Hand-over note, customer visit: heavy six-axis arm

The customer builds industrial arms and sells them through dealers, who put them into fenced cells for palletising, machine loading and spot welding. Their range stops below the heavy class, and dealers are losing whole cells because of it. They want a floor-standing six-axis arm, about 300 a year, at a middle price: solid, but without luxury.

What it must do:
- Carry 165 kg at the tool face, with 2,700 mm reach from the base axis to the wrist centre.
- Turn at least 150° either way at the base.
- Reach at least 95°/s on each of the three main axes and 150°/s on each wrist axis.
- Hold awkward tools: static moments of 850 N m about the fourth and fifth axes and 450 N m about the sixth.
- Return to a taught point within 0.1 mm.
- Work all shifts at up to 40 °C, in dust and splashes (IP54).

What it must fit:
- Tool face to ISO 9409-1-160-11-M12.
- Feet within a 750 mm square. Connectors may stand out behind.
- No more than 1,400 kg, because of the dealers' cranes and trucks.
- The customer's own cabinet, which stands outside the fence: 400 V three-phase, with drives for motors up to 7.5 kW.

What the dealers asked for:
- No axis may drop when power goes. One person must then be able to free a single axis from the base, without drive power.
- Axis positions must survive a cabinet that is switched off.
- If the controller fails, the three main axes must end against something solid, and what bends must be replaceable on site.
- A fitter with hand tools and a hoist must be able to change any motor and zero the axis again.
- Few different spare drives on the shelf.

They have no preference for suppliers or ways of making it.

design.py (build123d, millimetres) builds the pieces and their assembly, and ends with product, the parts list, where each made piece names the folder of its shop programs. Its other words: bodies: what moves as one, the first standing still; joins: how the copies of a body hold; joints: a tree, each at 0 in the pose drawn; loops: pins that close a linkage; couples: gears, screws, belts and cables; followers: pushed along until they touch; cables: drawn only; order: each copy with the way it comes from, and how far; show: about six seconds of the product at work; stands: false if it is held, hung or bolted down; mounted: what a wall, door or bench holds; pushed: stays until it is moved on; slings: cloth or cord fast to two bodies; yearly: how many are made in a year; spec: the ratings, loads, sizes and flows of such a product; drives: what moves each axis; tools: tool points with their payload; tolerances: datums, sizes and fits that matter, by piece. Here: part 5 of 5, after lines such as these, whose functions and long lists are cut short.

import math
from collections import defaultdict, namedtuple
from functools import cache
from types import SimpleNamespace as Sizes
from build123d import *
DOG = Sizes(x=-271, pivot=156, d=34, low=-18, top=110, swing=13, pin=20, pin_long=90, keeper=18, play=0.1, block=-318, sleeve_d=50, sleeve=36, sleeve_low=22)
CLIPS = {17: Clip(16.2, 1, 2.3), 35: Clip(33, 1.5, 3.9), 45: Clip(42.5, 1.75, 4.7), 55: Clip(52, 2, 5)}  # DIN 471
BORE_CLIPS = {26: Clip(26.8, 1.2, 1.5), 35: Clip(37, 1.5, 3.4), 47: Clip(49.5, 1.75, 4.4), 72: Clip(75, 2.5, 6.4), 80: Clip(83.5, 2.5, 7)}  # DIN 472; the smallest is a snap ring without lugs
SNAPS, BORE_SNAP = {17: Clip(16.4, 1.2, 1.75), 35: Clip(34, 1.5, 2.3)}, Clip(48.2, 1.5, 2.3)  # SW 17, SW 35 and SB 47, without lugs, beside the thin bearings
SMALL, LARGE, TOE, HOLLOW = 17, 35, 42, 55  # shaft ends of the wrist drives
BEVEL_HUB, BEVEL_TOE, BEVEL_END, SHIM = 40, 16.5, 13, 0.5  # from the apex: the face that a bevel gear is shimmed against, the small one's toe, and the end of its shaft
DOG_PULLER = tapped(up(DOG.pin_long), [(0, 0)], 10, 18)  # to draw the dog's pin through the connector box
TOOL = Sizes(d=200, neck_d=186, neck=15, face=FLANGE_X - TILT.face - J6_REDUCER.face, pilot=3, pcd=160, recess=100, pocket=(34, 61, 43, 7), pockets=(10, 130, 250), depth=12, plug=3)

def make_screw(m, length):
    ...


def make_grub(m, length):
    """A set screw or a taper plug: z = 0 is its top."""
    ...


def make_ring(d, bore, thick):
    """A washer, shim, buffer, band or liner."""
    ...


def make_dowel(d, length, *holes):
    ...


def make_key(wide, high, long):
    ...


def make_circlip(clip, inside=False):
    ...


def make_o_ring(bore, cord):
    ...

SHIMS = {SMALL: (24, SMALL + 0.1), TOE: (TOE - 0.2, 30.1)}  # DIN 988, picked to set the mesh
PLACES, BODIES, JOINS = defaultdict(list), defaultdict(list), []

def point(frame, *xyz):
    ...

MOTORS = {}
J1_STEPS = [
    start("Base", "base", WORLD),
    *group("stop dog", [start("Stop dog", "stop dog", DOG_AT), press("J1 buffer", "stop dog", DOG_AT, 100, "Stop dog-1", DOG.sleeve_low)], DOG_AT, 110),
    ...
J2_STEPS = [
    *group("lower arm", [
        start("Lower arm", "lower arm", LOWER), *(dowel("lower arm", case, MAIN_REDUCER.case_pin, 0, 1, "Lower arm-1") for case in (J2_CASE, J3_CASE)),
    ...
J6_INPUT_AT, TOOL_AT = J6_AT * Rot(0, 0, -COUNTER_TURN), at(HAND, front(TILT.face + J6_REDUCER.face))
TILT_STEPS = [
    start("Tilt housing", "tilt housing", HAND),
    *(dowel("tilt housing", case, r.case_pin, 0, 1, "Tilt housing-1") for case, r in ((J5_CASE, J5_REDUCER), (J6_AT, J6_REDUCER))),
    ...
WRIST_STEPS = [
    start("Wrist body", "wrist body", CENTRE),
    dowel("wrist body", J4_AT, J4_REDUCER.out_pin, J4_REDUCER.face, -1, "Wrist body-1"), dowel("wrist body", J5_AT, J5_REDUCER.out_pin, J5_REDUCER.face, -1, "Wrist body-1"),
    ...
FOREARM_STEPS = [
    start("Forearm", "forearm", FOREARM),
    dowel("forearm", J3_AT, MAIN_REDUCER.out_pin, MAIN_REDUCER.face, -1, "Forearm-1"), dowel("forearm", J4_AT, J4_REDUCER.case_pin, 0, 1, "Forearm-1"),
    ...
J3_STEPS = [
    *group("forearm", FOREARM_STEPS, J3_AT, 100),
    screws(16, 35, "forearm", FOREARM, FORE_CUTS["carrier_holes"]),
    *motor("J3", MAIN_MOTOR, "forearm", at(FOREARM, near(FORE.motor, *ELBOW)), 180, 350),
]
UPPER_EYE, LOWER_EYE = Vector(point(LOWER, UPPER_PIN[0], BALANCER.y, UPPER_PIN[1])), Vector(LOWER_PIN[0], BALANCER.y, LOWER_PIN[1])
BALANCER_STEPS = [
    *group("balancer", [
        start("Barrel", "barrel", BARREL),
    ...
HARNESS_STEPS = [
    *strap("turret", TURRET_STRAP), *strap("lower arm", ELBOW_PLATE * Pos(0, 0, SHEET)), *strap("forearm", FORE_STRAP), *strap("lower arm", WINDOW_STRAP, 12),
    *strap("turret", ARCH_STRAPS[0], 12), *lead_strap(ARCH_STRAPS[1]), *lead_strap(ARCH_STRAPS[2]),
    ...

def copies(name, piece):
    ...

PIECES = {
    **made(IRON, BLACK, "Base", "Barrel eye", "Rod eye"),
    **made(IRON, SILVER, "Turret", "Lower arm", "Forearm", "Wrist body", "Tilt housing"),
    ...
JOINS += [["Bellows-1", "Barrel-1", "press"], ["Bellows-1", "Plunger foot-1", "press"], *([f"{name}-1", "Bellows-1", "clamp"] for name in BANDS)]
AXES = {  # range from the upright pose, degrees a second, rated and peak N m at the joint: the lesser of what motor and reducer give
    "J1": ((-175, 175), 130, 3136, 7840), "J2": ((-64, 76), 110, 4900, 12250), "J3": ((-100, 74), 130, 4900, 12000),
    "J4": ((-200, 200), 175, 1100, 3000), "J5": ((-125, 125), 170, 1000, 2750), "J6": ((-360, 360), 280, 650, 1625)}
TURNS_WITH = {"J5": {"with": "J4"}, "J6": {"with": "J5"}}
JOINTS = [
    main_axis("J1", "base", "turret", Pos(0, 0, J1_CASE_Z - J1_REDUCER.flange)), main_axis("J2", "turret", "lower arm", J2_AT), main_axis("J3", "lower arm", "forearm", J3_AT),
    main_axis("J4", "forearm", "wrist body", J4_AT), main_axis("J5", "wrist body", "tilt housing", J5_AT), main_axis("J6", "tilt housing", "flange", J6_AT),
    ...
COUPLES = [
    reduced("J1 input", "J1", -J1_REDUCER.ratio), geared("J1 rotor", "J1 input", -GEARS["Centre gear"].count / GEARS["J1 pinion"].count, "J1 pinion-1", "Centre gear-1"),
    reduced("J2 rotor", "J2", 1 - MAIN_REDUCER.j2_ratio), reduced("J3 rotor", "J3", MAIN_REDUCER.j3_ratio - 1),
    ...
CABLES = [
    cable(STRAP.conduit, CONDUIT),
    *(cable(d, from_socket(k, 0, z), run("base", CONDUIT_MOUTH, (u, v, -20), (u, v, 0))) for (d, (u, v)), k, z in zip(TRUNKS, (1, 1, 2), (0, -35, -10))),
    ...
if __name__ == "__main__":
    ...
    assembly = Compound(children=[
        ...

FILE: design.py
        *copies("Shim 30x42", make_ring(*SHIMS[TOE], SHIM)),  # Shim 30x42
        *copies("Key 8x5x18", make_key(8, 5, 18)),  # Key 8x5x18
        *copies("Key 8x5x14", make_key(8, 5, 14)),  # Key 8x5x14
        *copies("Key 5x5x14", make_key(5, 5, 14)),  # Key 5x5x14
        *copies("Key 5x5x20", make_key(5, 5, 20)),  # Key 5x5x20
        *copies("Key 5x5x12", make_key(5, 5, 12)),  # Key 5x5x12
        *copies("Circlip 17", make_circlip(CLIPS[17])),  # Circlip 17
        *copies("Circlip 35", make_circlip(CLIPS[35])),  # Circlip 35
        *copies("Circlip 55", make_circlip(CLIPS[55])),  # Circlip 55
        *copies("Circlip 45", make_circlip(CLIPS[45])),  # Circlip 45
        *copies("Snap ring 17", make_circlip(SNAPS[17])),  # Snap ring 17
        *copies("Snap ring 35", make_circlip(SNAPS[35])),  # Snap ring 35
        *copies("Bore snap ring 47", make_circlip(BORE_SNAP, True)),  # Bore snap ring 47
        *copies("Bore circlip 26", make_circlip(BORE_CLIPS[26], True)),  # Bore circlip 26
        *copies("Bore circlip 35", make_circlip(BORE_CLIPS[35], True)),  # Bore circlip 35
        *copies("Bore circlip 47", make_circlip(BORE_CLIPS[47], True)),  # Bore circlip 47
        *copies("Bore circlip 80", make_circlip(BORE_CLIPS[80], True)),  # Bore circlip 80
        *copies("Bore circlip 72", make_circlip(BORE_CLIPS[72], True)),  # Bore circlip 72
        *copies("Dowel 5x16", make_dowel(5, 16)),  # Dowel 5x16
        *copies("Dowel 8x20", make_dowel(8, 20)),  # Dowel 8x20
        *copies("Dowel 16x32", make_dowel(16, 32)),  # Dowel 16x32
        *copies("Dowel 20x90", make_dowel(DOG.pin, DOG.pin_long, DOG_PULLER)),  # Dowel 20x90
        *copies("O-ring 176x4", make_o_ring(176, 4)),  # O-ring 176x4
        *copies("O-ring 368x4", make_o_ring(368, 4)),  # O-ring 368x4
        *copies("O-ring 92.5x2", make_o_ring(92.5, 2)),  # O-ring 92.5x2
        *copies("O-ring 120x4", make_o_ring(120, 4)),  # O-ring 120x4
        *copies("O-ring 265x4", make_o_ring(265, 4)),  # O-ring 265x4
        *copies("O-ring 173x4", make_o_ring(173, 4)),  # O-ring 173x4
        *copies("O-ring 100x4", make_o_ring(100, 4)),  # O-ring 100x4
        *copies("O-ring 133x4", make_o_ring(133, 4)),  # O-ring 133x4
        *copies("O-ring 46x4", make_o_ring(46, 4)),  # O-ring 46x4
        *copies("O-ring 183x4", make_o_ring(183, 4)),  # O-ring 183x4
        *copies("O-ring 115x2", make_o_ring(115, 2)),  # O-ring 115x2
        *copies("O-ring 66.5x2", make_o_ring(66.5, 2)),  # O-ring 66.5x2
        *copies("Set screw M6, thread lock", make_grub(6, 6)),  # Set screw M6, thread lock
        *copies("Screw M3x6", make_screw(3, 6)),  # Screw M3x6
        *copies("Screw M4x8, thread lock", make_screw(4, 8)),  # Screw M4x8, thread lock
        *copies("Screw M4x12, thread lock", make_screw(4, 12)),  # Screw M4x12, thread lock
        *copies("Screw M5x12", make_screw(5, 12)),  # Screw M5x12
        *copies("Screw M5x16", make_screw(5, 16)),  # Screw M5x16
        *copies("Screw M5x20", make_screw(5, 20)),  # Screw M5x20
        *copies("Screw M6x12, thread lock", make_screw(6, 12)),  # Screw M6x12, thread lock
        *copies("Screw M6x16, thread lock", make_screw(6, 16)),  # Screw M6x16, thread lock
        *copies("Screw M6x30, thread lock", make_screw(6, 30)),  # Screw M6x30, thread lock
        *copies("Screw M8x20, thread lock", make_screw(8, 20)),  # Screw M8x20, thread lock
        *copies("Screw M8x25, thread lock", make_screw(8, 25)),  # Screw M8x25, thread lock
        *copies("Screw M8x30", make_screw(8, 30)),  # Screw M8x30
        *copies("Screw M8x35", make_screw(8, 35)),  # Screw M8x35
        *copies("Screw M8x45", make_screw(8, 45)),  # Screw M8x45
        *copies("Screw M10x35", make_screw(10, 35)),  # Screw M10x35
        *copies("Screw M10x40", make_screw(10, 40)),  # Screw M10x40
        *copies("Screw M10x55", make_screw(10, 55)),  # Screw M10x55
        *copies("Screw M12x30", make_screw(12, 30)),  # Screw M12x30
        *copies("Screw M12x40", make_screw(12, 40)),  # Screw M12x40
        *copies("Screw M12x50", make_screw(12, 50)),  # Screw M12x50
        *copies("Screw M12x70", make_screw(12, 70)),  # Screw M12x70
        *copies("Screw M16x35, thread lock", make_screw(16, 35)),  # Screw M16x35, thread lock
        *copies("Screw M16x55", make_screw(16, 55)),  # Screw M16x55
    ])

product = {
    "name": "Six-axis industrial arm, 165 kg, 2700 mm reach",
    "yearly": 300,
    "pieces": PIECES,
    "bodies": dict(BODIES),
    "joins": JOINS,
    "joints": JOINTS,
    "loops": [{"between": ["plunger", "turret"], "at": tuple(LOWER_EYE), "axis": (0, 1, 0)}],
    "couples": COUPLES,
    "followers": [{"joint": "stop dog", "between": ["Stop dog-1", "J1 stop-1"], "pushed": True}],
    "slings": [["Bellows-1", "barrel", "plunger"]],  # a rubber bellows that folds, and never ends the stroke
    # The ratings are those of motor and reducer alone; at J2 the balancer adds up to 6900 N m. J6 turns with J4 as well as with J5
    "drives": [{"joint": axis, "by": MOTORS[axis].by, "rated": rated, "peak": peak, "speed": speed, "brake": True, **TURNS_WITH.get(axis, {})} for axis, (_, speed, rated, peak) in AXES.items()],
    "tools": [{"on": "Tool flange-1", "at": point(TOOL_AT, 0, 0, TOOL.face), "payload_kg": 165}],
    # The controller in its cabinet feeds all rails. Its stop button opens the contactors of the drives and, on two channels, both the 24 V of the brakes and the return of each.
    # Rails: motor phases, 400 V from six drivers, 23 A rated and 65 A peak for J1 and J3, 30 A and 74 A for J2, 7 A and 21 A for J4 to J6 (at most 355 V of back EMF at the listed speeds);
    # brakes, 24 V 6 A; brake release, a second 24 V 6 A, backed by a battery unit beside the cabinet; encoders, 5 V 1.2 A; encoder back-up, 3.6 V under 1 mA from the battery board.
    # The main power socket takes the phases, earth and brakes of J1 and J2 and the release supply; the arm power socket those of J3 to J6; the signal socket the encoders.
    # J1 and J2: a power lead (6 mm2 phases, earth, brake) and a signal lead (encoder) each, up the sleeve. In the conduit, of 24 mm bore and in ETFE cores: the power lead of J3 (4 mm2), uncut to its motor,
    # and one power trunk (1 mm2) for J4 to J6 and one signal trunk for J3 to J6 to the two couplers under the forearm; from there a lead to each motor.
    # The brake release board taps the brakes' 24 V and their six returns at the power sockets. It frees a brake only while the enable button and that axis's button are both held;
    # an eight-core lead fans out to the seven buttons in the connector plate. The battery board feeds the encoder wires at the signal socket.
    "cables": CABLES,
    "order": [*J1_STEPS, *J2_STEPS, *J3_STEPS, *BALANCER_STEPS, *HARNESS_STEPS],
    "show": [{"move": {"J1": -50, "J2": 75, "J3": -15, "J4": 0, "J5": 45, "J6": -90}, "seconds": 1.5},
             {"move": {"J2": 45, "J3": -30, "J5": 60}, "seconds": 0.8},
             {"move": {"J1": 70, "J4": 90, "J5": -70, "J6": 280}, "seconds": 1.6},
             {"move": {"J2": 80, "J3": -20}, "seconds": 0.8},
             {"move": {"J1": 0, "J2": 0, "J3": 0, "J4": 0, "J5": 0, "J6": 0}, "seconds": 1.5}],
    "spec": {"grams": 1250000, "mates": [["Tool flange-1", "PCD 160"]], "volts": 400, "watts": 7500, "ip": 54,
             "loads": [{"on": "Tool flange-1", "newtons": 1620, "way": (0, 0, -1), "at": point(TOOL_AT, 0, 0, TOOL.face)}, {"in": "Barrel-1", "bar": 254}]},
    "tolerances": {"together": [["Forearm", "Motor plate"], ["Wrist body", "Gear cover"], ["Turret", "J1 stop"]]},
    "stands": False,
    "mounted": ["Base-1"],
}
